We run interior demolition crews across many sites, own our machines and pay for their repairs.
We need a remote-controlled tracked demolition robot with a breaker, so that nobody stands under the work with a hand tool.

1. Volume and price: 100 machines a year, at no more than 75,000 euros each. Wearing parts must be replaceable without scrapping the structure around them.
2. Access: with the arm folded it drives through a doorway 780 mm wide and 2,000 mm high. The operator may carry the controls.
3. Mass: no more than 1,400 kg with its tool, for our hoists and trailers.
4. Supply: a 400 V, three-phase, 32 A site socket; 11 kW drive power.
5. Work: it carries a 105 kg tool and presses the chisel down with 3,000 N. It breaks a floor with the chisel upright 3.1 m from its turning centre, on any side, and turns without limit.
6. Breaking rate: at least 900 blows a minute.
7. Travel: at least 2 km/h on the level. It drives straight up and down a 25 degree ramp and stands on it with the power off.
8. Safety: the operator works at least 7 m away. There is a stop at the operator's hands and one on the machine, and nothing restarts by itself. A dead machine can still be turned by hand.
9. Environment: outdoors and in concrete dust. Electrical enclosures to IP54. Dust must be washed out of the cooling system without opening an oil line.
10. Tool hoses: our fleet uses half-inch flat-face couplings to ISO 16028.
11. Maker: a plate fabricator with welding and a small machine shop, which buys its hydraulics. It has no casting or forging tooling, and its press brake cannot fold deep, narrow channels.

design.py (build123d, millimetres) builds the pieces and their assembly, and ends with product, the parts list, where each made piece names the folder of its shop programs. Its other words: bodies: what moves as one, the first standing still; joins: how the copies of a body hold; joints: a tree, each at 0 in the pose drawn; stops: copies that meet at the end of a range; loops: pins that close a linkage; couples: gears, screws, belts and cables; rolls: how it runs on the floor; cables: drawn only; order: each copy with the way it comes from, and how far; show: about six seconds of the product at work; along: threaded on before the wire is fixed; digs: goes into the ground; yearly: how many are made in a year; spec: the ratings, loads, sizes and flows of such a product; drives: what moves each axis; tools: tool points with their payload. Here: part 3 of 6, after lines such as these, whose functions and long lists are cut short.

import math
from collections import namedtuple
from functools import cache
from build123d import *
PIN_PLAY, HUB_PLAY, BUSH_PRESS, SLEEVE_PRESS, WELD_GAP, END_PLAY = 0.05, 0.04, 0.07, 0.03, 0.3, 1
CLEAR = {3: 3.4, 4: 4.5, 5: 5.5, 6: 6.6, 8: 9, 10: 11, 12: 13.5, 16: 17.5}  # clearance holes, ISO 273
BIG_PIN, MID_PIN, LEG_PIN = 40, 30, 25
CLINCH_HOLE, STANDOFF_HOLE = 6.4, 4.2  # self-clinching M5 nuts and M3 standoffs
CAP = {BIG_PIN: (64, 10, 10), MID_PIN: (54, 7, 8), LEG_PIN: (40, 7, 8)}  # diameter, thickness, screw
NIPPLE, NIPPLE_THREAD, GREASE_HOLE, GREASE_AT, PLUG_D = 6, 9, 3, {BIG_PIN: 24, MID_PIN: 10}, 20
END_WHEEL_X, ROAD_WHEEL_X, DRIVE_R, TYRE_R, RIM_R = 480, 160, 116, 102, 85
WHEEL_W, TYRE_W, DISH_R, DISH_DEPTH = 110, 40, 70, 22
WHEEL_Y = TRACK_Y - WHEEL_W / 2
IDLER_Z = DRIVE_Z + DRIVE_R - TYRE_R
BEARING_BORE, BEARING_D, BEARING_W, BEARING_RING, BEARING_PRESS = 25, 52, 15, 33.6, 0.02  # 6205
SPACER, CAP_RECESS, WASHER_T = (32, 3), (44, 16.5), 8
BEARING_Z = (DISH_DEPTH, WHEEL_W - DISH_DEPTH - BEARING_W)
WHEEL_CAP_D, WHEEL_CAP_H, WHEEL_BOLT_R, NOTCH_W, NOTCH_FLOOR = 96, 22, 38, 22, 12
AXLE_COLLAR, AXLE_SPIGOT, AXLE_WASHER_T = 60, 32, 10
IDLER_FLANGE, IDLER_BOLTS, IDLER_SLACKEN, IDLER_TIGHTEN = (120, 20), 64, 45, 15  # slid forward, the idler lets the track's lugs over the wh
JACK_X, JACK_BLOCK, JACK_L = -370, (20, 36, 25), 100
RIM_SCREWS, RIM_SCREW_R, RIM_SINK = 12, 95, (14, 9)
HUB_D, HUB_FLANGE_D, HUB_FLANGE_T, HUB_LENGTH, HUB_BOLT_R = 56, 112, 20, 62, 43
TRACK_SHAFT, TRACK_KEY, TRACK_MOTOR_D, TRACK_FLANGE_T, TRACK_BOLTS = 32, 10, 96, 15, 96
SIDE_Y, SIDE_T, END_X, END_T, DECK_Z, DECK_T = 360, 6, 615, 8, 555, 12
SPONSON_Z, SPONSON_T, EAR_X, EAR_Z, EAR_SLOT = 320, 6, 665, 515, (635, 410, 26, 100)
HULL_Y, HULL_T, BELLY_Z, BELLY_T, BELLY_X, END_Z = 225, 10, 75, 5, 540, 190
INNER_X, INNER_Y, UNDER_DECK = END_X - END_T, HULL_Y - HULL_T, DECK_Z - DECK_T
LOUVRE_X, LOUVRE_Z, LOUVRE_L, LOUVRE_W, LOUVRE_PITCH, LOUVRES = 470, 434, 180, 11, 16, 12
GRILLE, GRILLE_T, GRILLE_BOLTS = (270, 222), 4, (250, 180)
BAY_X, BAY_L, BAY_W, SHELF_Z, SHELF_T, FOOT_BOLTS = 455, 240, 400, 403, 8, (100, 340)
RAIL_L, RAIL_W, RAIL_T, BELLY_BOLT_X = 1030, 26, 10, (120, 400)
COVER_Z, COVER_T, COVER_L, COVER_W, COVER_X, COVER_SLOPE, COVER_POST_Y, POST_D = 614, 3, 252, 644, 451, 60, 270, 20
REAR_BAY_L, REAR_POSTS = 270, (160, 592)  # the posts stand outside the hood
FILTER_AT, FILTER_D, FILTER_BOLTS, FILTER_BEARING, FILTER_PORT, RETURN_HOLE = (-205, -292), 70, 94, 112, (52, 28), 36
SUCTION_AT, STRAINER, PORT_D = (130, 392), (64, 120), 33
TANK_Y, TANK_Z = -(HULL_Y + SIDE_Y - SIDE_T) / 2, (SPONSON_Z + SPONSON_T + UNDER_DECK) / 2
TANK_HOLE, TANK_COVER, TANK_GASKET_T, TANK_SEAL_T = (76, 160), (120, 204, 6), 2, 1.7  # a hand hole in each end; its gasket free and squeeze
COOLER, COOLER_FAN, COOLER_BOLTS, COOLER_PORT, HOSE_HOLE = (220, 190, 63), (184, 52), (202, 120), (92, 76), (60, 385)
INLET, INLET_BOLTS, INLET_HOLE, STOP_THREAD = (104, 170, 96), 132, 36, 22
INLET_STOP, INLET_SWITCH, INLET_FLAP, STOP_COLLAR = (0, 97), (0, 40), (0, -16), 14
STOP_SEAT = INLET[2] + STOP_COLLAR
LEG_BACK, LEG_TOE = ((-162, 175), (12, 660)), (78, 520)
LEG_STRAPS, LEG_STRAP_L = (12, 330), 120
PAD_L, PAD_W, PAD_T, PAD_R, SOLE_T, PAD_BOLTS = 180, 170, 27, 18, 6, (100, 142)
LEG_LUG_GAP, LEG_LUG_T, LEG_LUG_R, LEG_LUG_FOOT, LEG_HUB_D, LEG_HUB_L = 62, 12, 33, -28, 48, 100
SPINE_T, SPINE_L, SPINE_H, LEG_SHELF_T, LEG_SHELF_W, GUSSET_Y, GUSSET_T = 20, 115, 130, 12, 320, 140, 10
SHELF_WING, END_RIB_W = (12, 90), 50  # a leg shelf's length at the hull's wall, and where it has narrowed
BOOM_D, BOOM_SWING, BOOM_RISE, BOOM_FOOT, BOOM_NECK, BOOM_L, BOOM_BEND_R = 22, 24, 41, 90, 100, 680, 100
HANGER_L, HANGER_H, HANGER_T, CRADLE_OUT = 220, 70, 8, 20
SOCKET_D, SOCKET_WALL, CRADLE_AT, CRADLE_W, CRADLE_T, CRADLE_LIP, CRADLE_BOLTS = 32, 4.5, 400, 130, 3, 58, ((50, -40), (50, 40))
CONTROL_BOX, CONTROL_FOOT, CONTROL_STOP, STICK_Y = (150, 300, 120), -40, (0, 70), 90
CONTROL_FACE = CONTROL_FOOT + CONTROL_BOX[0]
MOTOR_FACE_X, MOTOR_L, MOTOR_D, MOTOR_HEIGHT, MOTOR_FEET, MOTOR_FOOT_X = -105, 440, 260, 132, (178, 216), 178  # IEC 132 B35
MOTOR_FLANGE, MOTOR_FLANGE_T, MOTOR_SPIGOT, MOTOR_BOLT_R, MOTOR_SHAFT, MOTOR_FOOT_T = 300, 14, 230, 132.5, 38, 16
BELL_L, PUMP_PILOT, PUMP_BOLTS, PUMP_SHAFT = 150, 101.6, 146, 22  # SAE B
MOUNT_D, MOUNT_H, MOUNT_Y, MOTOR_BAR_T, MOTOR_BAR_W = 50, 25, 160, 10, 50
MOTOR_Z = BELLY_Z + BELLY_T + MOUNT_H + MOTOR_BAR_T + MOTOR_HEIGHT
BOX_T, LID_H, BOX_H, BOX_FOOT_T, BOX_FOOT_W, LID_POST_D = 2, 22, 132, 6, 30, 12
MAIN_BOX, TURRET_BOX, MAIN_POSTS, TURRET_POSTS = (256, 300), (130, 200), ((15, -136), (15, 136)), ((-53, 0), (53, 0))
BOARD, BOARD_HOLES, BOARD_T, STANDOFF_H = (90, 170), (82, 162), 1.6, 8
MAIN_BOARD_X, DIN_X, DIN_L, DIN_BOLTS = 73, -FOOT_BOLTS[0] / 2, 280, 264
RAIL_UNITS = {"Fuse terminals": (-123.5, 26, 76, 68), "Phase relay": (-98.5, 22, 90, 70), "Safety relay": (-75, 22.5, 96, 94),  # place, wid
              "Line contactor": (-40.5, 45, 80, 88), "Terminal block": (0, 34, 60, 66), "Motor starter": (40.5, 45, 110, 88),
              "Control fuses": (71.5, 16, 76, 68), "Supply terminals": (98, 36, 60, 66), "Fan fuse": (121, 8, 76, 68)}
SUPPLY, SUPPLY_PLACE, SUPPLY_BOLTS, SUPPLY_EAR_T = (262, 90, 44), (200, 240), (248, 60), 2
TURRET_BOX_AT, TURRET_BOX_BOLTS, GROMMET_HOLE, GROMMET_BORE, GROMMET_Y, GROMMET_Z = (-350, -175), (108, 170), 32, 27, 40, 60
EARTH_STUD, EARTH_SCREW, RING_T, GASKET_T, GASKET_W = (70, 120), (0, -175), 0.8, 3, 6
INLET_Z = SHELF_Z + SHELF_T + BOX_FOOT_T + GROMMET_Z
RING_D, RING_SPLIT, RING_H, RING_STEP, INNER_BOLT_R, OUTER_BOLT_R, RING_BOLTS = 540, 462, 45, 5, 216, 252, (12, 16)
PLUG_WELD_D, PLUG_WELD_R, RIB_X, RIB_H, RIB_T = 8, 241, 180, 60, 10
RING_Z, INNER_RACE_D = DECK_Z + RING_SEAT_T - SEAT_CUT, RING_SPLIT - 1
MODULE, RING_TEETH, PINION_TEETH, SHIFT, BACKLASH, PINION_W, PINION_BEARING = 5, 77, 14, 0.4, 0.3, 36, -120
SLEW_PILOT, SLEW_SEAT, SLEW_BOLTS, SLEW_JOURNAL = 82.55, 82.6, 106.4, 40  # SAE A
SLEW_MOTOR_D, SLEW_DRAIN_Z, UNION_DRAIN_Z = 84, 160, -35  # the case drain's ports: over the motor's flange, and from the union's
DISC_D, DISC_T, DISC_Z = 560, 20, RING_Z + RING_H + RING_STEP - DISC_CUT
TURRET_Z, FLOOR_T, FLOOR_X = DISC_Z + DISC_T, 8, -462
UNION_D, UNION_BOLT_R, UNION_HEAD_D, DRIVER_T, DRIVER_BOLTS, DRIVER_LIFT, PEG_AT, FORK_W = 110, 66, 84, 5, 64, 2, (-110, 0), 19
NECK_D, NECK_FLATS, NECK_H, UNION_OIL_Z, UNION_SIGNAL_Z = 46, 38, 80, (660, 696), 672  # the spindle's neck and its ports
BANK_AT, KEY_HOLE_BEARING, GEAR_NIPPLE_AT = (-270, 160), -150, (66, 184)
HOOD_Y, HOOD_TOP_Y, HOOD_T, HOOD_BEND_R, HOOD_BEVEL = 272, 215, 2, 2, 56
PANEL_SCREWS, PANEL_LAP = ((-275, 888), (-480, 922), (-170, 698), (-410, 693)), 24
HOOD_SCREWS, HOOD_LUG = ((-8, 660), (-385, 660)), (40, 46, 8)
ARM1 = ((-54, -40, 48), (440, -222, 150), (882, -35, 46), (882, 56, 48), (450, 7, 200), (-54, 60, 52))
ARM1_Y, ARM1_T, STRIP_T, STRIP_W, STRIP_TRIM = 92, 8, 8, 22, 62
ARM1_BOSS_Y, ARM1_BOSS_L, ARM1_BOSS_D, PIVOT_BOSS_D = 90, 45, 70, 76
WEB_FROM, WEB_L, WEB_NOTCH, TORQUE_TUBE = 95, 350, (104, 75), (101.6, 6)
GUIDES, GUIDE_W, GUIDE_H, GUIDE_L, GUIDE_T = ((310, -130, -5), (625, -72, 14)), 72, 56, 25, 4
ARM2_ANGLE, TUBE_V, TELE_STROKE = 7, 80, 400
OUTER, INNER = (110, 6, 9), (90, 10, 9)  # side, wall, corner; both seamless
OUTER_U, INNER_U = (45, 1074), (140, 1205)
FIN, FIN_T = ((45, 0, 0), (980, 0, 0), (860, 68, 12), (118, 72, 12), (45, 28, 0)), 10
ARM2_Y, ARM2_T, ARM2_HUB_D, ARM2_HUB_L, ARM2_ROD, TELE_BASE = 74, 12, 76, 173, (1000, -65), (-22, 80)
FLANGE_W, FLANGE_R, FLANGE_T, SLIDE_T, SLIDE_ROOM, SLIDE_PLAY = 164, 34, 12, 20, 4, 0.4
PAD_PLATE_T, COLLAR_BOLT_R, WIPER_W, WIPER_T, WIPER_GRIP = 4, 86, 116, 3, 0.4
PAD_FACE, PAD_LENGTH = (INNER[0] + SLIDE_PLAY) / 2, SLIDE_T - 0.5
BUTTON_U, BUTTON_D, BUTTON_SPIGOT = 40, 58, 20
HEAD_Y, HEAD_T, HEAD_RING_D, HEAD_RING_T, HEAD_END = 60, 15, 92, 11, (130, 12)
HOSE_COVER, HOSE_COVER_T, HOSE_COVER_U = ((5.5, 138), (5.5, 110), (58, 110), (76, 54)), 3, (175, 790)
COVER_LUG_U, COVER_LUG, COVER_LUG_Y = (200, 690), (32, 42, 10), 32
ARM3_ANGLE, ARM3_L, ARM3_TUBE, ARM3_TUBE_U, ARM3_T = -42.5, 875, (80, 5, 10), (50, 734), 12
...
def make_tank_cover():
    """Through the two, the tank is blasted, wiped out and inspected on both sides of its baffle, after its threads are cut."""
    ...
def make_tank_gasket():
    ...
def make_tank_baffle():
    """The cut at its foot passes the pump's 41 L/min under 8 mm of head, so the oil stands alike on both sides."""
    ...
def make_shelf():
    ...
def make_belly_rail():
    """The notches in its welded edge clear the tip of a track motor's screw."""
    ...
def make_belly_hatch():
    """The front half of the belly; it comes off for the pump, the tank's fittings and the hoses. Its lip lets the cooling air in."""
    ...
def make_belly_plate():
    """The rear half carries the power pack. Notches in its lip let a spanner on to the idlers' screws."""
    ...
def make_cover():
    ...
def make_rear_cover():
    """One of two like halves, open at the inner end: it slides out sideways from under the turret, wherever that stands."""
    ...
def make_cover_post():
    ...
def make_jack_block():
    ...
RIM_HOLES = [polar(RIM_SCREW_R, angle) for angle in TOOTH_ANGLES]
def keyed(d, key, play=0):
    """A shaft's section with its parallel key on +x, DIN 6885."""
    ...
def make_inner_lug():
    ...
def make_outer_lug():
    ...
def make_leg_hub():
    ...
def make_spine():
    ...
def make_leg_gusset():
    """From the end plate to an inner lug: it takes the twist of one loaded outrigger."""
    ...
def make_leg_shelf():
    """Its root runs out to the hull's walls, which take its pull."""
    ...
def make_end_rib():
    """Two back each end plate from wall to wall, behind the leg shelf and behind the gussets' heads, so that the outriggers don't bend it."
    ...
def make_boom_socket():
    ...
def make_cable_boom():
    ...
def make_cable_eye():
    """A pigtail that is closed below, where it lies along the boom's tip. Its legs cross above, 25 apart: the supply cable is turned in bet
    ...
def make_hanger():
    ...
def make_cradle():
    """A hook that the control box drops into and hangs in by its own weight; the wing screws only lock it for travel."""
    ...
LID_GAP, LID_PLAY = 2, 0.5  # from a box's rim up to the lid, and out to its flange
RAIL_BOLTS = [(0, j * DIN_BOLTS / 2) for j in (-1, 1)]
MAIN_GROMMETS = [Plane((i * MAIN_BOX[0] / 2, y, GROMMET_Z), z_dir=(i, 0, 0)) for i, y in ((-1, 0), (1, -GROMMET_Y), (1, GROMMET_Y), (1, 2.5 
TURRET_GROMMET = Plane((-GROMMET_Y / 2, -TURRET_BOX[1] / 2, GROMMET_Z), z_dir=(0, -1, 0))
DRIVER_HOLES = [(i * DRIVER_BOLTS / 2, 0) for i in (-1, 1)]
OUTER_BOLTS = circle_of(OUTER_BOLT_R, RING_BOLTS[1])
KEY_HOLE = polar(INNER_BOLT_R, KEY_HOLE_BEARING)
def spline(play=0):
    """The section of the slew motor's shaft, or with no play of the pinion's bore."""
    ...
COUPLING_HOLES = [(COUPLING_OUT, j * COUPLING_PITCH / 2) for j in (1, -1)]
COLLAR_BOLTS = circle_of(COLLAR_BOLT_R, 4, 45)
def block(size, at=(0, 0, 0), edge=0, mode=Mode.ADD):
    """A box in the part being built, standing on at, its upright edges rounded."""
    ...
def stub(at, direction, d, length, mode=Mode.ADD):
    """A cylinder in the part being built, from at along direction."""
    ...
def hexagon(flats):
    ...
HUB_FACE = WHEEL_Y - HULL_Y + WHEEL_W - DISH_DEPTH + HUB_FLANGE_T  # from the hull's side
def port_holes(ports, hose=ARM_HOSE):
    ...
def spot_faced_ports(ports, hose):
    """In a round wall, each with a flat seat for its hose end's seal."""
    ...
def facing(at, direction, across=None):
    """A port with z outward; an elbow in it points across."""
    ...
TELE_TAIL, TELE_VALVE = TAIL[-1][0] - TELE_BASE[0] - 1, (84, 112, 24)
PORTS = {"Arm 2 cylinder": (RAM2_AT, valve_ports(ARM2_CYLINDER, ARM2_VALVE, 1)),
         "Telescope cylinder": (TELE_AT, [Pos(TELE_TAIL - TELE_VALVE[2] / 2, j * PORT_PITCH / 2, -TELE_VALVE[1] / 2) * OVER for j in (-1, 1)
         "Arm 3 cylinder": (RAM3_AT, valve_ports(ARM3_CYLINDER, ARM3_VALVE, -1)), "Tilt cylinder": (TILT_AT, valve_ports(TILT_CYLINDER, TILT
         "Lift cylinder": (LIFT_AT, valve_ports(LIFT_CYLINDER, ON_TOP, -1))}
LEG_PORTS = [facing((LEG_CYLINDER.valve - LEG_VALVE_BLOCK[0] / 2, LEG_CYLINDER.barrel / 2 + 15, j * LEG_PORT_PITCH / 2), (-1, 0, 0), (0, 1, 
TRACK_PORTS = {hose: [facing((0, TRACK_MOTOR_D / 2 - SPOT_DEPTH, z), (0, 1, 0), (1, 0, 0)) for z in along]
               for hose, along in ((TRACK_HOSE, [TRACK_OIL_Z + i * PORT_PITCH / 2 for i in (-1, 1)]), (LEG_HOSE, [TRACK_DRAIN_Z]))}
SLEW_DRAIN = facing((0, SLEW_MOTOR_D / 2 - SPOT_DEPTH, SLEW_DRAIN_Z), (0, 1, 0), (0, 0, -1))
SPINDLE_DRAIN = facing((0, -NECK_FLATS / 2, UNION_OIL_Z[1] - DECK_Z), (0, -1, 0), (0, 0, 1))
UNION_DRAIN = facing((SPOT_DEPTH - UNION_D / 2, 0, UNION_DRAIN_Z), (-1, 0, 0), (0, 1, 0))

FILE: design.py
def make_telescope_barrel():
    """Its holding valve closes the tail of arm 2; a long stop tube guides the rod against buckling."""
    bore, rod, outside, end, _, stroke, d, *_ = TELE_CYLINDER
    inside_end, tail, (height, width, t) = CYLINDER_CAP + stroke + CYLINDER_PISTON, TELE_TAIL, TELE_VALVE
    with BuildPart() as part:
        revolve(rounded((tail, 0), (CYLINDER_CAP, 0), (CYLINDER_CAP, bore / 2), (inside_end, bore / 2), (inside_end, rod / 2 + 0.03), (end, rod / 2 + 0.03),
                        (end, outside / 2), (tail, outside / 2)), Axis.X)
        Cylinder(d / 2 + 11, 2 * (ARM2_Y - END_PLAY))
        drill([(0, 0)], d)
        extrude(Plane.YZ.offset(tail) * oblong(height, width, 10), -t)
        for y, z in grid(56, 84):
            extrude(Plane.YZ.offset(tail - t) * Pos(y, z) * hexagon(15), -6)
        port_holes(PORTS["Telescope cylinder"][1])
    return part.part


def make_hose_end(hose=ARM_HOSE):
    """Adaptor, nut and crimped ferrule; it screws into its port up to z = 0."""
    (thread, flats, length), ferrule = HOSE_END[hose], hose / 2 + FERRULE_WALL
    with BuildPart() as part:
        revolve(turned((0, -PORT_DEPTH), (thread / 2, -PORT_DEPTH), (thread / 2, 0), (thread / 2 - 1, 0), (thread / 2 - 1, 18), (ferrule, 20), (ferrule, length), (0, length)))
        extrude(hexagon(flats), 14)
        drill([(0, 0)], thread / 2)
    return part.part


def make_elbow_hose_end(hose=BREAKER_HOSE):
    """Its swivel nut lets the swept pipe point any way; as drawn, the ferrule points along +x."""
    (thread, flats, _), (reach, leg, r, nut_length, ferrule) = HOSE_END[hose], ELBOW_END[hose]
    with BuildPart() as part:
        with BuildLine(Plane.XZ) as pipe:
            FilletPolyline((0, -PORT_DEPTH), (0, reach), (leg, reach), radius=r)
        with BuildSketch(Plane.XY.offset(-PORT_DEPTH)):
            Circle(thread / 2 - 2)
        sweep(path=pipe.wire())
        stub((0, 0, 0), (0, 0, -1), thread, PORT_DEPTH)
        extrude(hexagon(flats), nut_length)
        stub((leg, 0, reach), (-1, 0, 0), hose + 2 * FERRULE_WALL, ferrule)
        with BuildSketch(Plane.XY.offset(-PORT_DEPTH)):
            Circle(thread / 4)
        sweep(path=pipe.wire(), mode=Mode.SUBTRACT)
    return part.part


BALLS_Z = (RING_H + RING_STEP) / 2


def make_slew_inner():
    r = INNER_RACE_D / 2
    with BuildPart() as part:
        Cylinder(r, RING_H, align=BOTTOM)
        revolve(turned((r - 0.5, BALLS_Z - 10), (r + 8.5, BALLS_Z), (r - 0.5, BALLS_Z + 10)))  # the row of balls
        drill(INNER_BOLTS, CLEAR[12])
        drill(INNER_BOLTS, 20, RING_H, 12)
        extrude(gear(RING_TEETH, 1.25, 0.85, -BACKLASH), RING_H, mode=Mode.SUBTRACT)
    return part.part


def make_slew_outer():
    """With two grease nipples for its raceway."""
    r = RING_SPLIT / 2
    with BuildPart() as part:
        revolve(turned((r, RING_STEP), (RING_D / 2, RING_STEP), (RING_D / 2, RING_STEP + RING_H), (r, RING_STEP + RING_H), (r, BALLS_Z + 9), (r + 8.1, BALLS_Z), (r, BALLS_Z - 9)))
        drill(OUTER_BOLTS, 12, RING_STEP + RING_H, 26)
        for x, y in circle_of(RING_D / 2 - 1, 2, 10):
            stub((x, y, BALLS_Z), (x, y, 0), NIPPLE, 9)
    return part.part


PINION_TOP = -DISC_T - 4  # under the slew motor's flange

def make_slew_motor():
    """Behind the hood's right panel its valve block, which holds the brake valve, has a release screw for the brake and a bypass screw: with both turned, a dead machine is slewed by hand.
    The case drain lies high on its flank, so that brake and bearings stay in oil."""
    r = SLEW_MOTOR_D / 2
    with BuildPart() as part:
        extrude(wrapped((0, 0, 46), (0, SLEW_BOLTS / 2, 14), (0, 0.1, 46), (0, -SLEW_BOLTS / 2, 14)), 14)
        revolve(turned((0, -8), (SLEW_PILOT / 2, -8), (SLEW_PILOT / 2, 14), (36, 20), (36, 60), (r, 66), (r, 178), (36, 184), (0, 184)))
        block((36, 56, 70), (40, 0, 50), 4)
        extrude([Plane.YZ.offset(58) * Pos(y, 104) * hexagon(13) for y in (-13, 13)], 12)
        drill([(0, 0)], SLEW_JOURNAL + 0.1, 50, 60)
        drill([(0, j * SLEW_BOLTS / 2) for j in (-1, 1)], CLEAR[12])
        spot_faced_ports([SLEW_DRAIN], LEG_HOSE)
    return part.part


def make_slew_shaft():
    with BuildPart() as part:
        stub((0, 0, PINION_TOP), (0, 0, 1), SLEW_JOURNAL, 49 - PINION_TOP)
        extrude(Pos(0, 0, PINION_TOP) * spline(HUB_PLAY), 1 - PINION_W)
        stub((0, 0, PINION_TOP - PINION_W), (0, 0, 1), 8, 22, Mode.SUBTRACT)
    return part.part


def make_union_body():
    """Its ways, from below: pressure, return, load signal and, next to the top seal, the slew motor's case drain."""
    with BuildPart() as part:
        revolve(turned((0, -130), (UNION_D / 2, -130), (UNION_D / 2, 0), (76, 0), (76, 12), (30.05, 12), (30.05, -104), (37, -104), (37, -115), (0, -115)))
        drill(circle_of(UNION_BOLT_R, 4, 45), CLEAR[8])
        spot_faced_ports([UNION_DRAIN], LEG_HOSE)
    return part.part


UNION_SHOULDER = TURRET_Z + DRIVER_LIFT - DECK_Z
SPINDLE_PORTS = {BREAKER_HOSE: [facing((0, NECK_FLATS / 2, z - DECK_Z), (0, 1, 0), (1, 0, 0)) for z in UNION_OIL_Z],
                 LEG_HOSE: [facing((-NECK_FLATS / 2, 0, UNION_SIGNAL_Z - DECK_Z), (-1, 0, 0), (0, 1, 0))]}


def make_union_spindle():
    """Pressure and return leave its neck to the left, the load signal astern; the case drain and the slip ring's leads are on the right."""
    with BuildPart() as part:
        revolve(turned((0, -114), (36, -114), (36, -104.1), (30, -104.1), (30, 12.5), (UNION_HEAD_D / 2, 12.5), (UNION_HEAD_D / 2, UNION_SHOULDER), (0, UNION_SHOULDER)))
        with BuildSketch(Plane.XY.offset(UNION_SHOULDER)):
            Circle(NECK_D / 2)
            Rectangle(NECK_FLATS, NECK_FLATS, mode=Mode.INTERSECT)
        extrude(amount=NECK_H)
        drill(DRIVER_HOLES, 8, UNION_SHOULDER, 18)
        for hose, ports in SPINDLE_PORTS.items():
            port_holes(ports, hose)
        port_holes([SPINDLE_DRAIN], LEG_HOSE)
    return part.part


MOTOR_FOOT_HOLES = [(j * MOTOR_FEET[1] / 2, x - MOTOR_FACE_X) for x in MOTOR_BARS for j in (-1, 1)]


def make_motor():
    """The shaft points along z from the flange's face; y is up."""
    r = MOTOR_D / 2
    with BuildPart() as part:
        revolve(turned((0, -MOTOR_L), (r - 20, -MOTOR_L), (r - 2, 20 - MOTOR_L), (r - 2, -330), (r - 20, -330), (r - 20, -45), (80, -30), (80, -MOTOR_FLANGE_T), (MOTOR_FLANGE / 2, -MOTOR_FLANGE_T),
                       (MOTOR_FLANGE / 2, 0), (MOTOR_SPIGOT / 2, 0), (MOTOR_SPIGOT / 2, 4), (22.55, 4), (22.55, -70), (68, -70), (68, -300), (0, -300)))
        extrude([Pos(0, 0, -330) * Rot(0, 0, angle) * oblong(24, 4, 0, (r - 12, 0)) for angle in range(-30, 211, 15)], 260)
        for j in (-1, 1):
            foot = [(j * x, y - MOTOR_HEIGHT) for x, y in ((60, 0), (126, 0), (126, MOTOR_FOOT_T), (90, MOTOR_FOOT_T), (60, 52))]
            extrude(Pos(0, 0, -MOTOR_FOOT_X) * rounded(*foot), 110, both=True)
        block((70, 110, 120), (r + 10, 20, -200), 8)
        for x, z in MOTOR_FOOT_HOLES:
            stub((x, -MOTOR_HEIGHT, z), (0, 1, 0), 12, MOTOR_FOOT_T, Mode.SUBTRACT)
        drill(circle_of(MOTOR_BOLT_R, 4, 45), 14.5, 0, MOTOR_FLANGE_T)
    return part.part


def make_motor_rotor():
    with BuildPart() as part:
        revolve(turned((0, -299), (67.5, -299), (67.5, -71), (22.5, -71), (22.5, 8), (0, 8)))
        extrude(Pos(0, 0, 8) * keyed(MOTOR_SHAFT, 10), 72)
    return part.part


def make_coupling():
    with BuildPart() as part:
        revolve(turned((0, 8), (34, 8), (34, 66), (42, 66), (42, 112), (30, 112), (30, 142), (0, 142)))
        extrude(Pos(0, 0, 8) * keyed(MOTOR_SHAFT, 10), 72, mode=Mode.SUBTRACT)
        extrude(Pos(0, 0, 102) * keyed(PUMP_SHAFT, 6), 40, mode=Mode.SUBTRACT)
    return part.part


PUMP_HOLES = [(i * PUMP_BOLTS / 2, 0) for i in (-1, 1)]


def make_bell_housing():
    with BuildPart() as part:
        revolve(turned((MOTOR_SPIGOT / 2 + 0.02, 0), (MOTOR_FLANGE / 2, 0), (MOTOR_FLANGE / 2, 16), (120, 16), (92, BELL_L), (PUMP_PILOT / 2 + 0.02, BELL_L),
                       (PUMP_PILOT / 2 + 0.02, BELL_L - 22), (88, BELL_L - 22), (MOTOR_SPIGOT / 2 + 0.02, 6)))
        drill(circle_of(MOTOR_BOLT_R, 4, 45), 12)
        drill(PUMP_HOLES, 12, BELL_L, 22)
    return part.part


def make_pump():
    with BuildPart() as part:
        extrude(wrapped((0, 0, 62), (PUMP_BOLTS / 2, 0, 16), (0.1, 0, 62), (-PUMP_BOLTS / 2, 0, 16)), 14)
        stub((0, 0, -6), (0, 0, 1), PUMP_PILOT, 30)
        block((116, 140, 190), (0, 0, 14), 36)
        block((90, 44, 50), (0, 85, 130), 4)
        drill([(0, 0)], 28.1, 160, 170)
        drill([(0, 0)], 80.2, 130.5, 71)
        drill(PUMP_HOLES, CLEAR[12])
    return part.part


def make_pump_shaft():
    with BuildPart() as part:
        stub((0, 0, 142 - BELL_L), (0, 0, 1), 28, 165)
        stub((0, 0, 60), (0, 0, 1), 80, 70)
        extrude(Pos(0, 0, 102 - BELL_L) * keyed(PUMP_SHAFT, 6), 40)
    return part.part


def make_motor_mount():
    with BuildPart() as part:
        Cylinder(MOUNT_D / 2, MOUNT_H, align=BOTTOM)
        drill([(0, 0)], 10)
    return part.part


BANK_PORTS = {BREAKER_HOSE: [facing((x, -3.5 * SECTION_PITCH - 20, z), (0, -1, 0), (1, 0, 0)) for x, z in BANK_OIL_PORTS],  # the turret bank's, from the rotary union
              LEG_HOSE: [facing((-BANK_BODY[0] / 2, *BANK_SIGNAL_PORT), (-1, 0, 0), (0, 0, 1))]}


def valve_bank(sections, ports=()):
    """Proportional sections stacked along y, a solenoid at each end of each spool."""
    pitch = SECTION_PITCH
    with BuildPart() as part:
        block((BANK_BODY[0], sections * pitch + 40, BANK_BODY[1]), (0, 0, BANK_BODY[2]), 2)
        for j in (-1, 1):
            block((FOOT_BOLTS[0] + 24, 24, 8), (0, j * FOOT_BOLTS[1] / 2, 0), 4)
            block((70, FOOT_BOLTS[1] / 2 - sections * pitch / 2 + 4, 18), (0, j * (FOOT_BOLTS[1] / 2 + sections * pitch / 2 + 20) / 2, 8))
        for k in range(sections):
            y = (k - (sections - 1) / 2) * pitch
            stub((-88, y, 56), (1, 0, 0), 32, 176)
            for i in (-1, 1):
                extrude(Pos(i * PORT_X, y, PORT_Z) * hexagon(22), -12)
        drill(grid(*FOOT_BOLTS), CLEAR[8])
        for hose in ports:
            port_holes(ports[hose], hose)
    return part.part


COOLER_PORTS = [facing((COOLER_PORT[0], j * COOLER_PORT[1], COOLER[2]), (0, 0, 1), (-1, 0, 0)) for j in (-1, 1)]
FILTER_PORTS = [facing((0, *FILTER_PORT), (0, 1, 0), (0, 0, -1))]


def make_oil_cooler():
    """The core lies on z = 0 behind the louvres, its fan above. The ports lie beside the fan, so that the hoses follow it through the window."""
    core, r, top = COOLER[2], COOLER_FAN[0] / 2, COOLER[2] + COOLER_FAN[1]
    with BuildPart() as part:
        block(COOLER, edge=6)
        block((LOUVRE_L, COOLER[1] - 6, 6), mode=Mode.SUBTRACT)
        revolve(turned((0, core), (r, core), (r, top - 14), (r - 4, top - 14), (r - 4, core + 4), (38, core + 4), (38, top), (0, top)))
        extrude([Pos(0, 0, core + 12) * Rot(0, 0, angle) * oblong(52, 26, 0, (58, 0)) for angle in range(0, 360, 72)], 20)
        drill(grid(*COOLER_BOLTS), 6, 16, 16)
        port_holes(COOLER_PORTS, BREAKER_HOSE)
    return part.part


def make_return_filter():
    """The oil comes into its head from +y, and leaves its bowl in the tank; the clogging gauge stands opposite."""
    with BuildPart() as part:
        extrude(wrapped((0, 0, 42), (FILTER_BOLTS / 2, 0, 12), (0.1, 0, 42), (-FILTER_BOLTS / 2, 0, 12)), 12)
        revolve(turned((0, -170), (FILTER_D / 2, -170, 8), (FILTER_D / 2, 12), (38, 12), (38, 48, 8), (0, 48)))
        extrude(Pos(0, 0, 48) * hexagon(30), 10)
        stub((0, *FILTER_PORT), (0, -1, 0), 32, 2 * FILTER_PORT[0])
        port_holes(FILTER_PORTS, BREAKER_HOSE)
        drill(FILTER_HOLES, CLEAR[8])
    return part.part


def make_suction_strainer():
    """Its flange seals on the wall at z = 0 by an O-ring; its elbow points along -y."""
    with BuildPart() as part:
        extrude(wrapped((0, 0, 42), (FILTER_BOLTS / 2, 0, 12), (0.1, 0, 42), (-FILTER_BOLTS / 2, 0, 12)), 10)
        revolve(turned((0, -STRAINER[1]), (STRAINER[0] / 2, -STRAINER[1], 4), (STRAINER[0] / 2, 0), (26, 0), (26, 62, 14), (0, 62)))
        stub((0, 0, 35), (0, -1, 0), SUCTION_HOSE + 2, 34)
        drill(FILTER_HOLES, CLEAR[8])
    return part.part


def make_filler_cap():
    with BuildPart() as part:
        add(tank_fitting(PORT_D, 46, 40, 20))
        Cylinder(2.5, 100, align=TOP)
    return part.part


def tank_fitting(thread, flats, head, reach):
    """Screws into a wall from above z = 0."""
    with BuildPart() as part:
        extrude(hexagon(flats), 10)
        revolve(turned((0, -reach), (thread / 2 - 3, -reach), (thread / 2 - 3, -HULL_T), (thread / 2, -HULL_T), (thread / 2, 0), (flats / 2 - 3, 0), (flats / 2 - 3, head, 3), (0, head)))
    return part.part


def make_screw_plug():
    with BuildPart() as part:
        extrude(hexagon(27), 9)
        Cylinder(PLUG_D / 2, HULL_T, align=TOP)
    return part.part


def make_grease_nipple():
    """DIN 71412 A; its shoulder bears on z = 0."""
    with BuildPart() as part:
        revolve(turned((0, -5.5), (NIPPLE / 2, -5.5), (NIPPLE / 2, 0), (2.4, 0), (2.4, 4.5), (3.25, 6), (2.2, 8), (0, 8)))
        extrude(hexagon(7), 3)
    return part.part


def make_wing_screw():
    """DIN 316, M6 x 12."""
    with BuildPart() as part:
        revolve(turned((0, -12), (3, -12), (3, 0), (6.5, 0), (5, 7.5), (0, 7.5)))
        extrude(Plane.XZ * rounded((-5, 1), (5, 1), (17, 9, 4), (13, 17, 3), (3, 7), (-3, 7), (-13, 17, 3), (-17, 9, 4)), 1.25, both=True)
    return part.part


def fitting_thread(d, pitch, length=HULL_T):
    return [{"male": True, "d": d, "pitch": pitch, "from": [0, 0, 0], "to": [0, 0, -length]}]


def make_supply_inlet():
    """Stands on the rear plate, z outward and y up. The stop button faces astern on a collar, proud of the main switch; the breaker's lever lies under a flap,
    and the supply cable's gland has a clamp."""
    with BuildPart() as part:
        block(INLET, (0, 40, 0), 8)
        block((INLET_BOLTS + 22, 30, 6), edge=6)
        block((80, 48, 8), (*INLET_FLAP, INLET[2]), 5)
        stub((*INLET_STOP, INLET[2]), (0, 0, 1), 44, STOP_COLLAR)
        stub((-20, 120, 40), (0, 1, 0), 40, 21)
        block((52, 12, 30), (-20, 147, 25), 3)
        stub((26, 120, 40), (0, 1, 0), 24, 25)
        drill([(i * INLET_BOLTS / 2, 0) for i in (-1, 1)], CLEAR[8])
        drill([INLET_STOP], STOP_THREAD, STOP_SEAT, 40)
        drill([INLET_SWITCH], STOP_THREAD, INLET[2], 40)
        drill([(0, 0)], INLET_HOLE, 30, 30)
    return part.part


def make_stop_button():
    with BuildPart() as part:
        revolve(turned((0, -30), (STOP_THREAD / 2, -30), (STOP_THREAD / 2, 0), (15, 0), (15, 10), (20, 14), (20, 24, 6), (0, 26)))
    return part.part


def make_main_switch():
    """Its handle takes a padlock; the contact block behind its neck is left out."""
    with BuildPart() as part:
        Cylinder(STOP_THREAD / 2, 30, align=TOP)
        block((52, 52, 6), edge=6)
        Cylinder(22, 16, align=BOTTOM)
        block((10, 48, 16), (0, 0, 16), 3)
        cross_hole((0, 14, 24), (1, 0, 0), 7)
    return part.part


def make_control_box():
    """Lies along y under its cradle, z away from the boom; the controls stand on its +x face.
    The mode switch gives the sticks to the tracks, to the four outriggers, or to slew and arms; the thumb rockers then work telescope and tool, and a trigger the breaker."""
    face = Plane.YZ.offset(CONTROL_FACE)
    with BuildPart() as part:
        block(CONTROL_BOX, ((CONTROL_FOOT + CONTROL_FACE) / 2, 0, 0), 14)
        fillet(part.edges().filter_by(Plane.XY), 6)
        for j in (-1, 1):
            block((210, 14, 70), (70, j * 157, 20), 5)
            with Locations(face * Pos(j * STICK_Y, CONTROL_STOP[1])):
                Cone(30, 10, 36, align=BOTTOM)
                Cylinder(7, 80, align=BOTTOM)
                with Locations((0, 0, 92)):
                    Sphere(22)
                with Locations((0, 0, 108)):
                    Box(10, 20, 9, align=BOTTOM)  # thumb rocker
                with Locations(Location((0, 0, 92), (0, -90 * j, 0))):
                    Cylinder(6, 25, align=BOTTOM)  # trigger
            stub((CONTROL_FACE, j * 38, 26), (1, 0, 0), 20, 7)  # start and motor stop
            stub((CONTROL_FACE, j * 38, 100), (1, 0, 0), 12, 5)  # lamps for oil and for a trip
        stub((CONTROL_FACE, 0, 26), (1, 0, 0), 28, 6)  # mode switch
        extrude(face * oblong(8, 28, 2, (0, 26)), 20)
        stub((162, -157, 35), (0, 1, 0), 14, 314)
        stub((CONTROL_FACE, *CONTROL_STOP), (-1, 0, 0), STOP_THREAD, 40, Mode.SUBTRACT)
        drill(CRADLE_BOLTS, 6, 14, 14)
    return part.part


def make_power_supply():
    """Potted in an aluminium case, whose back lies on z = 0; both leads leave its -x end."""
    length, width, height = SUPPLY
    with BuildPart() as part:
        block((length, width, SUPPLY_EAR_T), edge=4)
        block((length - 28, width, height), edge=3)
        drill(grid(*SUPPLY_BOLTS), CLEAR[5])
    return part.part


def make_din_rail():
    """Top hat 35 x 7.5, EN 60715."""
    half = [(12.5, 1), (12.5, 7.5), (17.5, 7.5), (17.5, 6.5), (13.5, 6.5), (13.5, 0)]
    with BuildPart() as part:
        extrude(Plane.XZ * rounded(*half, *[(-x, z) for x, z in half[::-1]]), DIN_L / 2, both=True)
        drill(RAIL_BOLTS, CLEAR[5])
    return part.part


def rail_unit(name):
    """Two sprung catches snap under the rail's lips."""
    _, width, length, height = RAIL_UNITS[name]
    half = [(21, 0), (21, 24), (19, 24), (19, 3), (17.9, 3), (16.9, 5.8), (16.9, 6.5), (17.5, 6.5), (17.5, 24), (16, 24), (16, 7.5)]
    with BuildPart() as part:
        block((length, width, height - 22), (0, 0, 3))
        block((45, width, 22), (0, 0, height - 19))
        extrude(Plane.XZ * rounded(*half, *[(-x, z) for x, z in half[::-1]]), width, both=True, mode=Mode.SUBTRACT)
    return part.part


def grommet(wall):
    """Its flange lies on z = 0, the wall below."""
    bore, seat = GROMMET_BORE / 2, GROMMET_HOLE / 2
    with BuildPart() as part:
        revolve(turned((bore, 3), (seat + 4, 3), (seat + 4, 0), (seat, 0), (seat, -wall), (seat + 1, -wall), (seat - 1, -wall - 3), (bore, -wall - 3)))
    return part.part


def gasket(size):
    """Foam strip round the inside of a lid, drawn free; the box's rim presses a third of the way in."""
    length, width = [side + 2 * LID_PLAY for side in size]
    with BuildPart() as part:
        with BuildSketch():
            Rectangle(length, width)
            Rectangle(length - 2 * GASKET_W, width - 2 * GASKET_W, mode=Mode.SUBTRACT)
        extrude(amount=GASKET_T)
        chamfer(part.faces().sort_by(Axis.Z)[0].outer_wire().edges(), 1.2)
    return part.part


def make_ring_terminal():
    """DIN 46234, 5 - 6; its barrel lies along +x."""
    with BuildPart() as part:
        extrude(wrapped((0, 0, 5), (9, 0, 2.5)), RING_T)
        stub((9, 0, 2.9), (1, 0, 0), 5.6, 6)
        drill([(0, 0)], 5.3)
    return part.part


def make_quick_coupling():
    """Both halves, coupled, with their hoses' ferrules; it screws into its bracket up to z = 0."""
    top, bottom = COUPLING_ENDS
    with BuildPart() as part:
        revolve(turned((6, top), (14, top), (14, -HULL_T), (PORT_D / 2, -HULL_T), (PORT_D / 2, 20), (20, 22), (20, 58), (17, 60), (17, 100), (14, 102), (14, bottom), (6, bottom)))
        for z, flats in ((0, 41), (82, 36)):
            extrude(Pos(0, 0, z) * hexagon(flats), 14)
        drill([(0, 0)], 12)
    return part.part


PISTON_END = CHISEL_TOP - CHISEL_FLOAT
KEEPER_AT = (12, RETAINER_END + RETAINER_L + 0.2 + KEEPER[0] / 2, RETAINER_AT[0])


def make_breaker():
    """A solid body along z from its seat, with accumulator, rib, piston bore, thrust ring and nose; ring and bushes are drawn as one with it."""
    ring, floor, seat = (CHISEL_HEAD[0] + THRUST_PLAY) / 2, PISTON_END + PISTON_OVERRUN, PISTON_END + CHISEL_HEAD[1] - CHISEL_HEAD[0] / 2
    with BuildPart() as part:
        loft([Pos(0, 0, z) * oblong(length, width, 22) for z, length, width in BREAKER], ruled=True)
        block((186, 158, 38), (0, 0, BREAKER[2][0] - 8), 26)
        block((122, 112, BREAKER_L - BREAKER[-1][0] + 4), (0, 0, BREAKER[-1][0] - 4), 18)
        extrude(Plane.XZ * rounded((40, 200), (98, 200), (98, 300), (52, 470), (40, 470)), 20, both=True)
        with Locations((-62, 0, 185)):
            Sphere(46)
        for j in (-1, 1):
            extrude(Plane.XZ.offset(j * 46) * rounded((-34, 320, 10), (34, 320, 10), (18, 460, 8), (-18, 460, 8)), j * 40, mode=Mode.SUBTRACT)
            stub((-60, j * 34, 60), (-1, 0, 0), 34, 32)
        drill([(0, 0)], PISTON_D, floor, PISTON_OVERRUN + PISTON_L + PISTON_STROKE)
        revolve(turned((0, floor), (ring, floor), (ring, seat + ring), (CHISEL_D / 2, seat + CHISEL_D / 2), (CHISEL_D / 2, BREAKER_L), (0, BREAKER_L)), mode=Mode.SUBTRACT)
        drill(grid(*BREAKER_BOLTS), 16, 30, 30)
        stub((RETAINER_AT[1], RETAINER_END, RETAINER_AT[0]), (0, 1, 0), RETAINER_D + 0.1, 120, Mode.SUBTRACT)
        cross_hole((RETAINER_AT[1], 0, RETAINER_AT[0]), (0, 1, 0), RETAINER_D / 2, 200)  # for a drift
        cross_hole(KEEPER_AT, (1, 0, 0), KEEPER[0], 200)
    return part.part


def rod(d, length):
    with BuildPart() as part:
        Cylinder(d / 2, length, align=BOTTOM)
        chamfer(part.edges().filter_by(GeomType.CIRCLE), d / 12)
    return part.part


@cache
def screw(kind, d, length):
    """Bears on z = 0, shank to -z; a countersunk one has its top there."""
    key = {3: 2.5, 5: 4, 6: 5, 8: 6, 10: 8, 12: 10, 16: 14}[d]
    with BuildPart() as part:
        Cylinder(d / 2, length, align=TOP)
        if kind == "ISO4017":
            flats, height = {6: (10, 4), 8: (13, 5.3), 10: (16, 6.4), 12: (18, 7.5), 16: (24, 10)}[d]
            extrude(hexagon(flats), height)
        elif kind == "ISO4762":
            Cylinder({3: 5.5, 5: 8.5, 6: 10, 8: 13, 10: 16, 12: 18, 16: 24}[d] / 2, d, align=BOTTOM)
            extrude(Pos(0, 0, d) * hexagon(key), -0.55 * d, mode=Mode.SUBTRACT)
        elif kind == "ISO7380":
            r, height = {5: (4.75, 2.75), 6: (5.25, 3.3), 8: (7, 4.4)}[d]
            revolve(turned((0, 0), (r, 0), (r, 0.15 * height), (0.8 * r, 0.65 * height), (0.45 * r, height), (0, height)))
            extrude(Pos(0, 0, height) * hexagon(key - 1), -0.55 * height, mode=Mode.SUBTRACT)
        else:
            Cone(d / 2, 1.12 * d, 0.62 * d, align=TOP)
            extrude(hexagon(0.6 * d), -0.44 * d, mode=Mode.SUBTRACT)
    return part.part


def nut(d, flats, height, collar=0):
    """On z = 0; the collar holds a nylon ring."""
    with BuildPart() as part:
        extrude(hexagon(flats), height)
        Cylinder(0.47 * flats, height + collar, align=BOTTOM)
        drill([(0, 0)], d)
    return part.part


def make_earth_stud():
    with BuildPart() as part:
        Cylinder(2.5, 10, align=BOTTOM)
    return part.part


def make_clinch_nut():
    with BuildPart() as part:
        revolve(turned((2.5, -0.9), (CLINCH_HOLE / 2, -0.9), (CLINCH_HOLE / 2, 0), (4.35, 0), (4.35, 2), (2.5, 2)))
    return part.part


# ---------------------------------------------------------------- where the screws and small parts go
SOLES_AT = [f * Pos(*polar(PAD_L / 2 - 18, SOLE_ANGLE, LEG_TOE)) * Rot(0, 0, SOLE_ANGLE) * Rot(90, 0, 0) for f in LEGS_AT]
STRAPS_AT = [f * Pos(*LEG_HEEL) * Rot(0, 0, heading(LEG_HEEL, LEG_TOE)) * Pos(s + LEG_STRAP_L / 2, 0) * Rot(-90, 0, 0) for f in LEGS_AT for s in LEG_STRAPS]
LUG_PAIRS = [pair(f, LEG_LUG_GAP / 2, LEG_LUG_T)[::-i * j] for f, (i, j) in zip(LUGS_AT, CORNERS)]
ENDS_AT = [Rot(0, 0, angle) for angle in (0, 180)]
COVERS_AT = [Pos(i * COVER_X, 0, COVER_Z) for i in (1, -1)]
COVER_SCREWS_AT = on(COVERS_AT[0], [(0, j * COVER_POST_Y) for j in (-1, 1)]) + on(COVERS_AT[1], grid(*REAR_POSTS))
HULL_FACES = [f * Pos(0, 0, HULL_Y - WHEEL_Y) for f in WHEELS_AT]
TRACK_MOTORS_AT = [f * Pos(0, 0, HULL_Y - WHEEL_Y) for f in DRIVES_AT]
TRACK_CASES_AT = [f * Rot(0, 0, angle) for f, angle in zip(TRACK_MOTORS_AT, (0, 180))]  # each with its ports up
JACKS_AT = [Location((JACK_X, j * (HULL_Y + JACK_BLOCK[2] / 2), IDLER_Z), (0, 90, 0)) for j in (-1, 1)]
JACK_HEAD = -END_WHEEL_X + IDLER_FLANGE[0] / 2 + JACK_L - JACK_X
AXLE_SCREWS_AT = on(HULL_FACES[:2], IDLER_HOLES, -HULL_T - AXLE_WASHER_T) + on(HULL_FACES[2:], [(0, 0)], -HULL_T - AXLE_WASHER_T)
COOLER_AT = Location((LOUVRE_X, SIDE_Y, LOUVRE_Z), (90, 0, 0))
CONTROL_AT = CRADLE * Pos(0, 0, CRADLE_T)
PUMP_AT = MOTOR_AT * Pos(0, 0, BELL_L)
DIN_AT = MAIN_BOX_AT * Pos(DIN_X, 0, BOX_T)
ON_RAIL = {name: DIN_AT * Pos(0, size[0]) for name, size in RAIL_UNITS.items()}
MAIN_LID_AT, TURRET_LID_AT = [f * Pos(0, 0, BOX_H + LID_GAP + BOX_T) * OVER for f in (MAIN_BOX_AT, SMALL_BOX_AT)]
LID_POSTS_AT = on(MAIN_BOX_AT, MAIN_POSTS, BOX_T) + on(SMALL_BOX_AT, TURRET_POSTS, BOX_T)
STUDS_AT = [f * Pos(EARTH_STUD[0], j * EARTH_STUD[1]) * Rot(0, 0, 180) for f, j in ((MAIN_BOX_AT, 1), (MAIN_LID_AT, -1))]
RINGS_AT = on(STUDS_AT, [(0, 0)], BOX_T) + [ENDS_AT[1] * Pos(BAY_X, 0, SHELF_Z + SHELF_T) * Pos(*EARTH_SCREW)]
GROMMETS_AT = [MAIN_BOX_AT * Location(wall) for wall in MAIN_GROMMETS] + [SMALL_BOX_AT * Location(TURRET_GROMMET)]
HOSE_GROMMETS_AT = [f * Location((END_X, *p), (0, 90, 0)) for f in ENDS_AT for p in HOSE_HOLES] + [Location((-INNER_X, 0, INLET_Z), (0, 90, 0))]
COUPLING_SEAT = ARM2_AT * Location(Plane((*COUPLING_AT, ARM2_Y + ARM2_T), x_dir=(0, 0, 1), z_dir=(*polar(1, COUPLING_ANGLE), 0)))
COUPLINGS_AT = on(COUPLING_SEAT, COUPLING_HOLES[::-1])
BOOM_BOLT_AT = SOCKET_AT * upright((0, BOOM_FOOT / 2))
HOOD_LUGS_AT = [f * Pos(x, TURRET_Z) for f in pair(SIDE, HOOD_Y - HOOD_T - HOOD_LUG[2], HOOD_LUG[2]) for x, _ in HOOD_SCREWS]
GUIDES_AT = [f * Rot(0, 0, angle * side) for u, v, angle in GUIDES for f, side in zip(ends(ARM1_AT, (u, v), ARM1_Y + 2 * ARM1_T + STRIP_W), (1, -1))]
ARM1_OUTER = ARM1_Y + ARM1_T + STRIP_W
WEB_AT = ARM1_AT * Pos(*ARM1[0][:2]) * Rot(0, 0, heading(*ARM1[:2])) * Pos(WEB_FROM, 0) * Rot(-90, 0, 0)
ON_TUBES = ARM2_AT * Pos(0, TUBE_V) * Rot(-90, 0, 0)  # x along the tubes, y to the left, z up
COVER_LUGS_AT = [ON_TUBES * Pos(u, j * FIN_T / 2, HOSE_COVER[1][1] - COVER_LUG[2]) * Rot(0, 0, 90 - 90 * j) for j in (-1, 1) for u in COVER_LUG_U]
BUTTONS_AT, PADS_AT = [[ON_EDGE * Pos(0, 0, u) * Rot(0, 0, angle) * Rot(0, 90, 0) * Pos(0, 0, out) for angle in range(0, 360, 90)]
                       for u, out in ((INNER_U[0] + BUTTON_U, INNER[0] / 2), (OUTER_U[1] + SLIDE_T / 2, PAD_FACE))]
PAD_PLATE_AT = ON_EDGE * Pos(0, 0, OUTER_U[1] + SLIDE_T)
HEAD_END_AT = ARM2_AT * Pos(INNER_U[1], TUBE_V) * Rot(0, 90, 0)
SEAT_AT = BREAKER_AT * Pos(0, 0, -SEAT_T)

GUSSETS_AT = [f for end in ENDS_AT for f in pair(end * upright((END_X, LEG_SHELF_Z)), GUSSET_Y, GUSSET_T)]
KEY_PLUG_AT = Pos(*KEY_HOLE, TURRET_Z)
HOSE_ENDS_AT = [places[0] * frame for places, ports in PORTS.values() for frame in ports]
UNION_ENDS_AT = {hose: [f * frame for f, ports in ((Pos(0, 0, DECK_Z), SPINDLE_PORTS), (BANKS_AT[1], BANK_PORTS)) for frame in ports[hose]] for hose in SPINDLE_PORTS}
TRACK_ENDS_AT = {hose: [f * frame for f in TRACK_CASES_AT for frame in ports] for hose, ports in TRACK_PORTS.items()}
UNION_DRAINS_AT, SLEW_DRAIN_AT = [Pos(0, 0, DECK_Z) * frame for frame in (UNION_DRAIN, SPINDLE_DRAIN)], PINION_AT * SLEW_DRAIN
TANK_ENDS_AT = [f * OVER for f in on(SIDE, CASE_DRAIN_HOLES, INNER_Y)]
SMALL_ENDS_AT = [barrel_at * frame for barrel_at, _ in LEG_RAMS_AT for frame in LEG_PORTS] + UNION_ENDS_AT[LEG_HOSE] + TRACK_ENDS_AT[LEG_HOSE] + UNION_DRAINS_AT + TANK_ENDS_AT
ELBOWS_AT = [COOLER_AT * frame for frame in COOLER_PORTS] + [FILTER_SEAT * FILTER_PORTS[0]]
SUPPLY_AT = SIDE * Pos(*SUPPLY_PLACE, -INNER_Y)
STRAINER_AT = Location(Plane((SUCTION_AT[0], -INNER_Y, SUCTION_AT[1]), x_dir=(-1, 0, 0), z_dir=(0, 1, 0)))
TANK_COVERS_AT = [Location(Plane((i * END_X, TANK_Y, TANK_Z), x_dir=(0, i, 0), z_dir=(i, 0, 0))) for i in (1, -1)]
MOTOR_FEET_AT = [Pos(MOTOR_FACE_X + z, x, MOTOR_Z - MOTOR_HEIGHT) for x, z in MOTOR_FOOT_HOLES]

# Greased eyes, each turned so that its -x points where the gun comes from
LEG_HUBS_AT = [f * Rot(0, 0, 45) for f in LUGS_AT]
TIP_HUBS_AT = [ARM3_AT * Location(p, angle) for p, angle in ((ROCKER_PIVOT, -135), ((ARM3_L, 0), -45))]
LINK_EYES_AT = [LINK_AT * Location(p, -90) for p in LINK_EYES]
GREASED = [*[(f, LEG_HUB_D / 2) for f in LEG_HUBS_AT], *[(f, PIVOT_BOSS_D / 2) for f in ends(ARM1_AT, (0, 0), ARM1_BOSS_Y + ARM1_BOSS_L - GREASE_AT[BIG_PIN])],
           (ARM2_AT, ARM2_HUB_D / 2), (ARM3_AT, ARM3_HUB_D / 2), *[(f, TIP_HUB_D / 2) for f in TIP_HUBS_AT],
           *[(f, LINK_R) for eye in LINK_EYES_AT for f in ends(eye, (0, 0), ARM3_HUB_L / 2 - GREASE_AT[MID_PIN])]]
NIPPLES_AT = [f * Location((-r, 0, 0), (0, -90, 0)) for f, r in GREASED] + [Pos(*GEAR_NIPPLE_AT, TURRET_Z)] + on(PADS_AT, [(0, 0)], FLANGE_W / 2 - PAD_FACE)


def side_screws(frame, points, out):
    return [ends(frame, p, out)[k] for k in (0, 1) for p in points]


CLINCH_NUTS_AT = [f * OVER for f in side_screws(SIDE, PANEL_SCREWS, HOOD_Y - HOOD_T)]

# name: standard, thread, length, places
# Hexagon heads are of grade 8.8, sockets of 10.9. The breaker shakes them all: each that has no lock nut goes in with thread lock, the wing screws aside.
SCREWS = {
    "Large cap screw": ("ISO10642", 10, 25, cap_places(BIG_PIN, CAP[BIG_PIN][1])),
    "Medium cap screw": ("ISO10642", 8, 20, cap_places(MID_PIN, CAP[MID_PIN][1])),
    "Small cap screw": ("ISO10642", 8, 20, cap_places(LEG_PIN, CAP[LEG_PIN][1])),
    "Axle screw, thread lock": ("ISO4017", 16, 35, [f * OVER for f in AXLE_SCREWS_AT]),
    "Wheel screw, thread lock": ("ISO4017", 10, 25, on(WHEELS_AT, [(0, 0)], BEARING_Z[1] + BEARING_W + WASHER_T)),
    "Wheel cap screw": ("ISO4762", 8, 25, on(WHEELS_AT, circle_of(WHEEL_BOLT_R, 4, 45), WHEEL_W - DISH_DEPTH + NOTCH_FLOOR)),
    "Jack screw": ("ISO4017", 12, JACK_L, on(JACKS_AT, [(0, 0)], JACK_HEAD)),
    "Track motor screw": ("ISO4762", 10, 25, on(TRACK_MOTORS_AT, grid(TRACK_BOLTS, TRACK_BOLTS), TRACK_FLANGE_T)),
    "Rim screw, thread lock": ("ISO4762", 8, 80, on(DRIVES_AT, RIM_HOLES, WHEEL_W - RIM_SINK[1])),
    "Hub screw": ("ISO4762", 10, 30, on(DRIVES_AT, circle_of(HUB_BOLT_R, 5, 36), WHEEL_W - DISH_DEPTH + NOTCH_FLOOR)),
    "Shaft screw, thread lock": ("ISO4017", 10, 30, on(TRACK_MOTORS_AT, [(0, 0)], HUB_FACE + WASHER_T)),
    "Pad screw, thread lock": ("ISO4017", 6, 12, [f * OVER for f in on(SOLES_AT, grid(*PAD_BOLTS))]),
    "Belly screw, thread lock": ("ISO4017", 10, 16, [f * OVER for f in on(WORLD, BELLY_BOLTS, BELLY_Z)]),
    "Mount foot screw, thread lock": ("ISO4017", 10, 16, [f * OVER for f in on(WORLD, MOUNTS, BELLY_Z)]),
    "Mount head screw": ("ISO4017", 10, 20, on(WORLD, MOUNTS, MOTOR_Z - MOTOR_HEIGHT)),
    "Motor foot screw": ("ISO4017", 10, 40, [f * OVER for f in on(MOTOR_FEET_AT, [(0, 0)], -MOTOR_BAR_T)]),
    "Bell screw": ("ISO4017", 12, 30, [f * OVER for f in on(MOTOR_AT, circle_of(MOTOR_BOLT_R, 4, 45), -MOTOR_FLANGE_T)]),
    "Pump screw": ("ISO4762", 12, 30, on(PUMP_AT, PUMP_HOLES, 14)),
    "Cooler screw": ("ISO7380", 6, 16, [f * OVER for f in on(COOLER_AT, grid(*COOLER_BOLTS), -GRILLE_T)]),
    "Grille screw, thread lock": ("ISO7380", 6, 12, [f * OVER for f in on(COOLER_AT, grid(*GRILLE_BOLTS), -GRILLE_T)]),
    "Tank screw, thread sealant": ("ISO4762", 6, 16, on(TANK_COVERS_AT, TANK_BOLTS, TANK_SEAL_T + TANK_COVER[2])),
    "Strainer screw, thread sealant": ("ISO4017", 8, 20, on(STRAINER_AT, FILTER_HOLES, 10)),
    "Filter screw": ("ISO4762", 8, 20, on(FILTER_SEAT, FILTER_HOLES, 12)),
    "Bank screw": ("ISO4762", 8, 16, on(BANKS_AT, grid(*FOOT_BOLTS), 8)),
    "Box screw, thread lock": ("ISO4762", 8, 16, on(MAIN_BOX_AT, grid(*FOOT_BOLTS))),
    "Turret box screw, thread lock": ("ISO4762", 6, 10, on(SMALL_BOX_AT, grid(*TURRET_BOX_BOLTS), BOX_T)),
    "Lid screw, thread lock": ("ISO7380", 5, 10, on(LID_POSTS_AT, [(0, 0)], BOX_H + LID_GAP)),
    "Supply screw, thread lock": ("ISO4762", 5, 12, on(SUPPLY_AT, grid(*SUPPLY_BOLTS), SUPPLY_EAR_T)),
    "Rail screw, thread lock": ("ISO7380", 5, 8, on(DIN_AT, RAIL_BOLTS, 1)),
    "Board screw, thread lock": ("ISO4762", 3, 6, on(BOARDS_AT, grid(*BOARD_HOLES), BOARD_T)),
    "Inlet screw, thread lock": ("ISO4762", 8, 16, on(INLET_AT, [(i * INLET_BOLTS / 2, 0) for i in (-1, 1)], 6)),
    "Cover screw, thread lock": ("ISO7380", 8, 16, COVER_SCREWS_AT),
    "Boom screw": ("ISO4762", 8, 45, [BOOM_BOLT_AT * Pos(0, 0, SOCKET_D / 2)]),
    "Earth screw": ("ISO4762", 5, 8, on(RINGS_AT[2], [(0, 0)], RING_T)),
    "Union screw": ("ISO4762", 8, 25, on(WORLD, circle_of(UNION_BOLT_R, 4, 45), DECK_Z + 12)),
    "Driver screw, thread lock": ("ISO4762", 8, 16, on(WORLD, DRIVER_HOLES, DECK_Z + UNION_SHOULDER + DRIVER_T)),
    "Peg screw, thread lock": ("ISO4762", 12, 16, on(WORLD, [PEG_AT], TURRET_Z)),
    "Inner race screw": ("ISO4762", 12, 50, on(WORLD, INNER_BOLTS, RING_Z + RING_H - 12)),
    "Outer race screw": ("ISO4017", 12, 40, on(WORLD, [p for p in OUTER_BOLTS if abs(p[0]) > 1], TURRET_Z)),  # grade 10.9; a spanner reaches them under the pivot and the valves
    "Side race screw": ("ISO4762", 12, 40, on(WORLD, [p for p in OUTER_BOLTS if abs(p[0]) < 1], TURRET_Z)),  # beside the hood's lugs
    "Slew motor screw": ("ISO4762", 12, 30, on(PINION_AT, [(0, j * SLEW_BOLTS / 2) for j in (-1, 1)], 14)),
    "Pinion screw, thread lock": ("ISO10642", 8, 20, [PINION_AT * Pos(0, 0, PINION_TOP - PINION_W - CAP[LEG_PIN][1]) * OVER]),
    "Panel screw, thread lock": ("ISO7380", 5, 8, side_screws(SIDE, PANEL_SCREWS, HOOD_Y + 1.5)),
    "Hood screw, thread lock": ("ISO7380", 8, 12, side_screws(SIDE, HOOD_SCREWS, HOOD_Y)),
    "Collar screw": ("ISO4017", 8, 20, on(PAD_PLATE_AT, COLLAR_BOLTS, PAD_PLATE_T)),
    "Rod screw": ("ISO4762", 12, 35, [HEAD_END_AT * Pos(0, 0, HEAD_END[1])]),
    "Hose cover screw, thread lock": ("ISO4017", 8, 12, on(ON_TUBES, [(u, j * COVER_LUG_Y) for j in (-1, 1) for u in COVER_LUG_U], HOSE_COVER[1][1] + HOSE_COVER_T)),
    "Stay screw": ("ISO4017", 12, 35, side_screws(TOOL_AT, STAYS, HEAD_Y + HEAD_T + STAY_WASHER[2])),
    "Breaker screw": ("ISO4762", 16, 40, [f * OVER for f in on(SEAT_AT, grid(*BREAKER_BOLTS))]),
}


def screws(name):
    return copies(screw(*SCREWS[name][:3]), SCREWS[name][3])


def copies(piece, places):
    return [place * piece for place in places]


if __name__ == "__main__":
    assembly = Compound(children=[
        Pos(0, 0, UNDER_DECK) * make_deck(),  # Deck-1
        Pos(0, 0, DECK_Z) * make_ring_seat(),  # Ring seat-1
        *copies(make_deck_rib(), [f * Pos(RIB_X, 0, UNDER_DECK - RIB_H / 2) * Location(Plane.YZ) for f in ENDS_AT]),  # Deck rib
        pair(SIDE, SIDE_Y - SIDE_T, SIDE_T)[0] * make_right_side(),  # Right side-1
        pair(SIDE, SIDE_Y - SIDE_T, SIDE_T)[1] * make_left_side(),  # Left side-1
        pair(SIDE, INNER_Y, HULL_T)[0] * make_right_hull(),  # Right hull-1
        pair(SIDE, INNER_Y, HULL_T)[1] * make_left_hull(),  # Left hull-1
        Pos(INNER_X, 0, 0) * Location(Plane.YZ) * make_end_plate(),  # End plate-1
        Pos(-END_X, 0, 0) * Location(Plane.YZ) * make_rear_plate(),  # Rear plate-1
        Pos(0, TANK_Y, SPONSON_Z) * make_tank_floor(),  # Tank floor-1
        Pos(0, -TANK_Y, SPONSON_Z) * make_sponson_floor(),  # Sponson floor-1
        *copies(make_tank_gasket(), TANK_COVERS_AT),  # Tank gasket
        *copies(make_tank_cover(), on(TANK_COVERS_AT, [(0, 0)], TANK_SEAL_T)),  # Tank cover
        Pos(0, SIDE_T - SIDE_Y, SPONSON_Z + SPONSON_T) * Location(Plane.YZ) * make_tank_baffle(),  # Tank baffle-1
        *copies(make_shelf(), on(ENDS_AT, [(BAY_X, 0)], SHELF_Z)),  # Shelf
        *copies(make_belly_rail(), on(ENDS_AT[::-1], [(0, INNER_Y - RAIL_W / 2)], BELLY_Z + BELLY_T)),  # Belly rail
        *copies(make_cover_post(), on(COVER_SCREWS_AT, [(0, 0)], DECK_Z - COVER_Z)),  # Cover post
        *copies(make_jack_block(), JACKS_AT),  # Jack block
        *copies(make_spine(), [f * upright((END_X, LEG_SHELF_Z)) * Pos(0, 0, -SPINE_T / 2) for f in ENDS_AT]),  # Spine
        *copies(make_leg_shelf(), on(ENDS_AT, [(END_X, 0)], LEG_SHELF_Z - LEG_SHELF_T)),  # Leg shelf
        *copies(make_end_rib(), [f * Pos(INNER_X - END_RIB_W / 2, 0, z) for f in ENDS_AT for z in (SPONSON_Z, LEG_SHELF_Z - LEG_SHELF_T)]),  # End rib
        *copies(make_outer_lug(), [p[1] for p in LUG_PAIRS]),  # Outer lug
        *copies(make_inner_lug(), [p[0] for p in LUG_PAIRS]),  # Inner lug
        *copies(make_leg_gusset(), GUSSETS_AT),  # Leg gusset
        *copies(make_leg_hub(), on(LEG_HUBS_AT, [(0, 0)], -LEG_HUB_L / 2)),  # Leg hub
        SOCKET_AT * make_boom_socket(),  # Boom socket-1
        Pos(0, 0, BELLY_Z) * make_belly_hatch(),  # Belly hatch-1
        ENDS_AT[1] * Pos(0, 0, BELLY_Z) * make_belly_plate(),  # Belly plate-1
        COVERS_AT[0] * OVER * make_cover(),  # Cover-1
        *copies(make_rear_cover(), [COVERS_AT[1] * f * OVER for f in ENDS_AT]),  # Rear cover
        BOOM_AT * make_cable_boom(),  # Cable boom-1
        EYE_AT * make_cable_eye(),  # Cable eye-1
        BOOM_BOLT_AT * OVER * Pos(0, 0, SOCKET_D / 2) * nut(8, 13, 6.8, 2.4),  # Boom nut-1
        *copies(make_wing_screw(), [f * OVER for f in on(CRADLE, CRADLE_BOLTS)]),  # Wing screw
        HANGER_AT * Pos(0, 0, -HANGER_T / 2) * make_hanger(),  # Hanger-1
        CRADLE * make_cradle(),  # Cradle-1
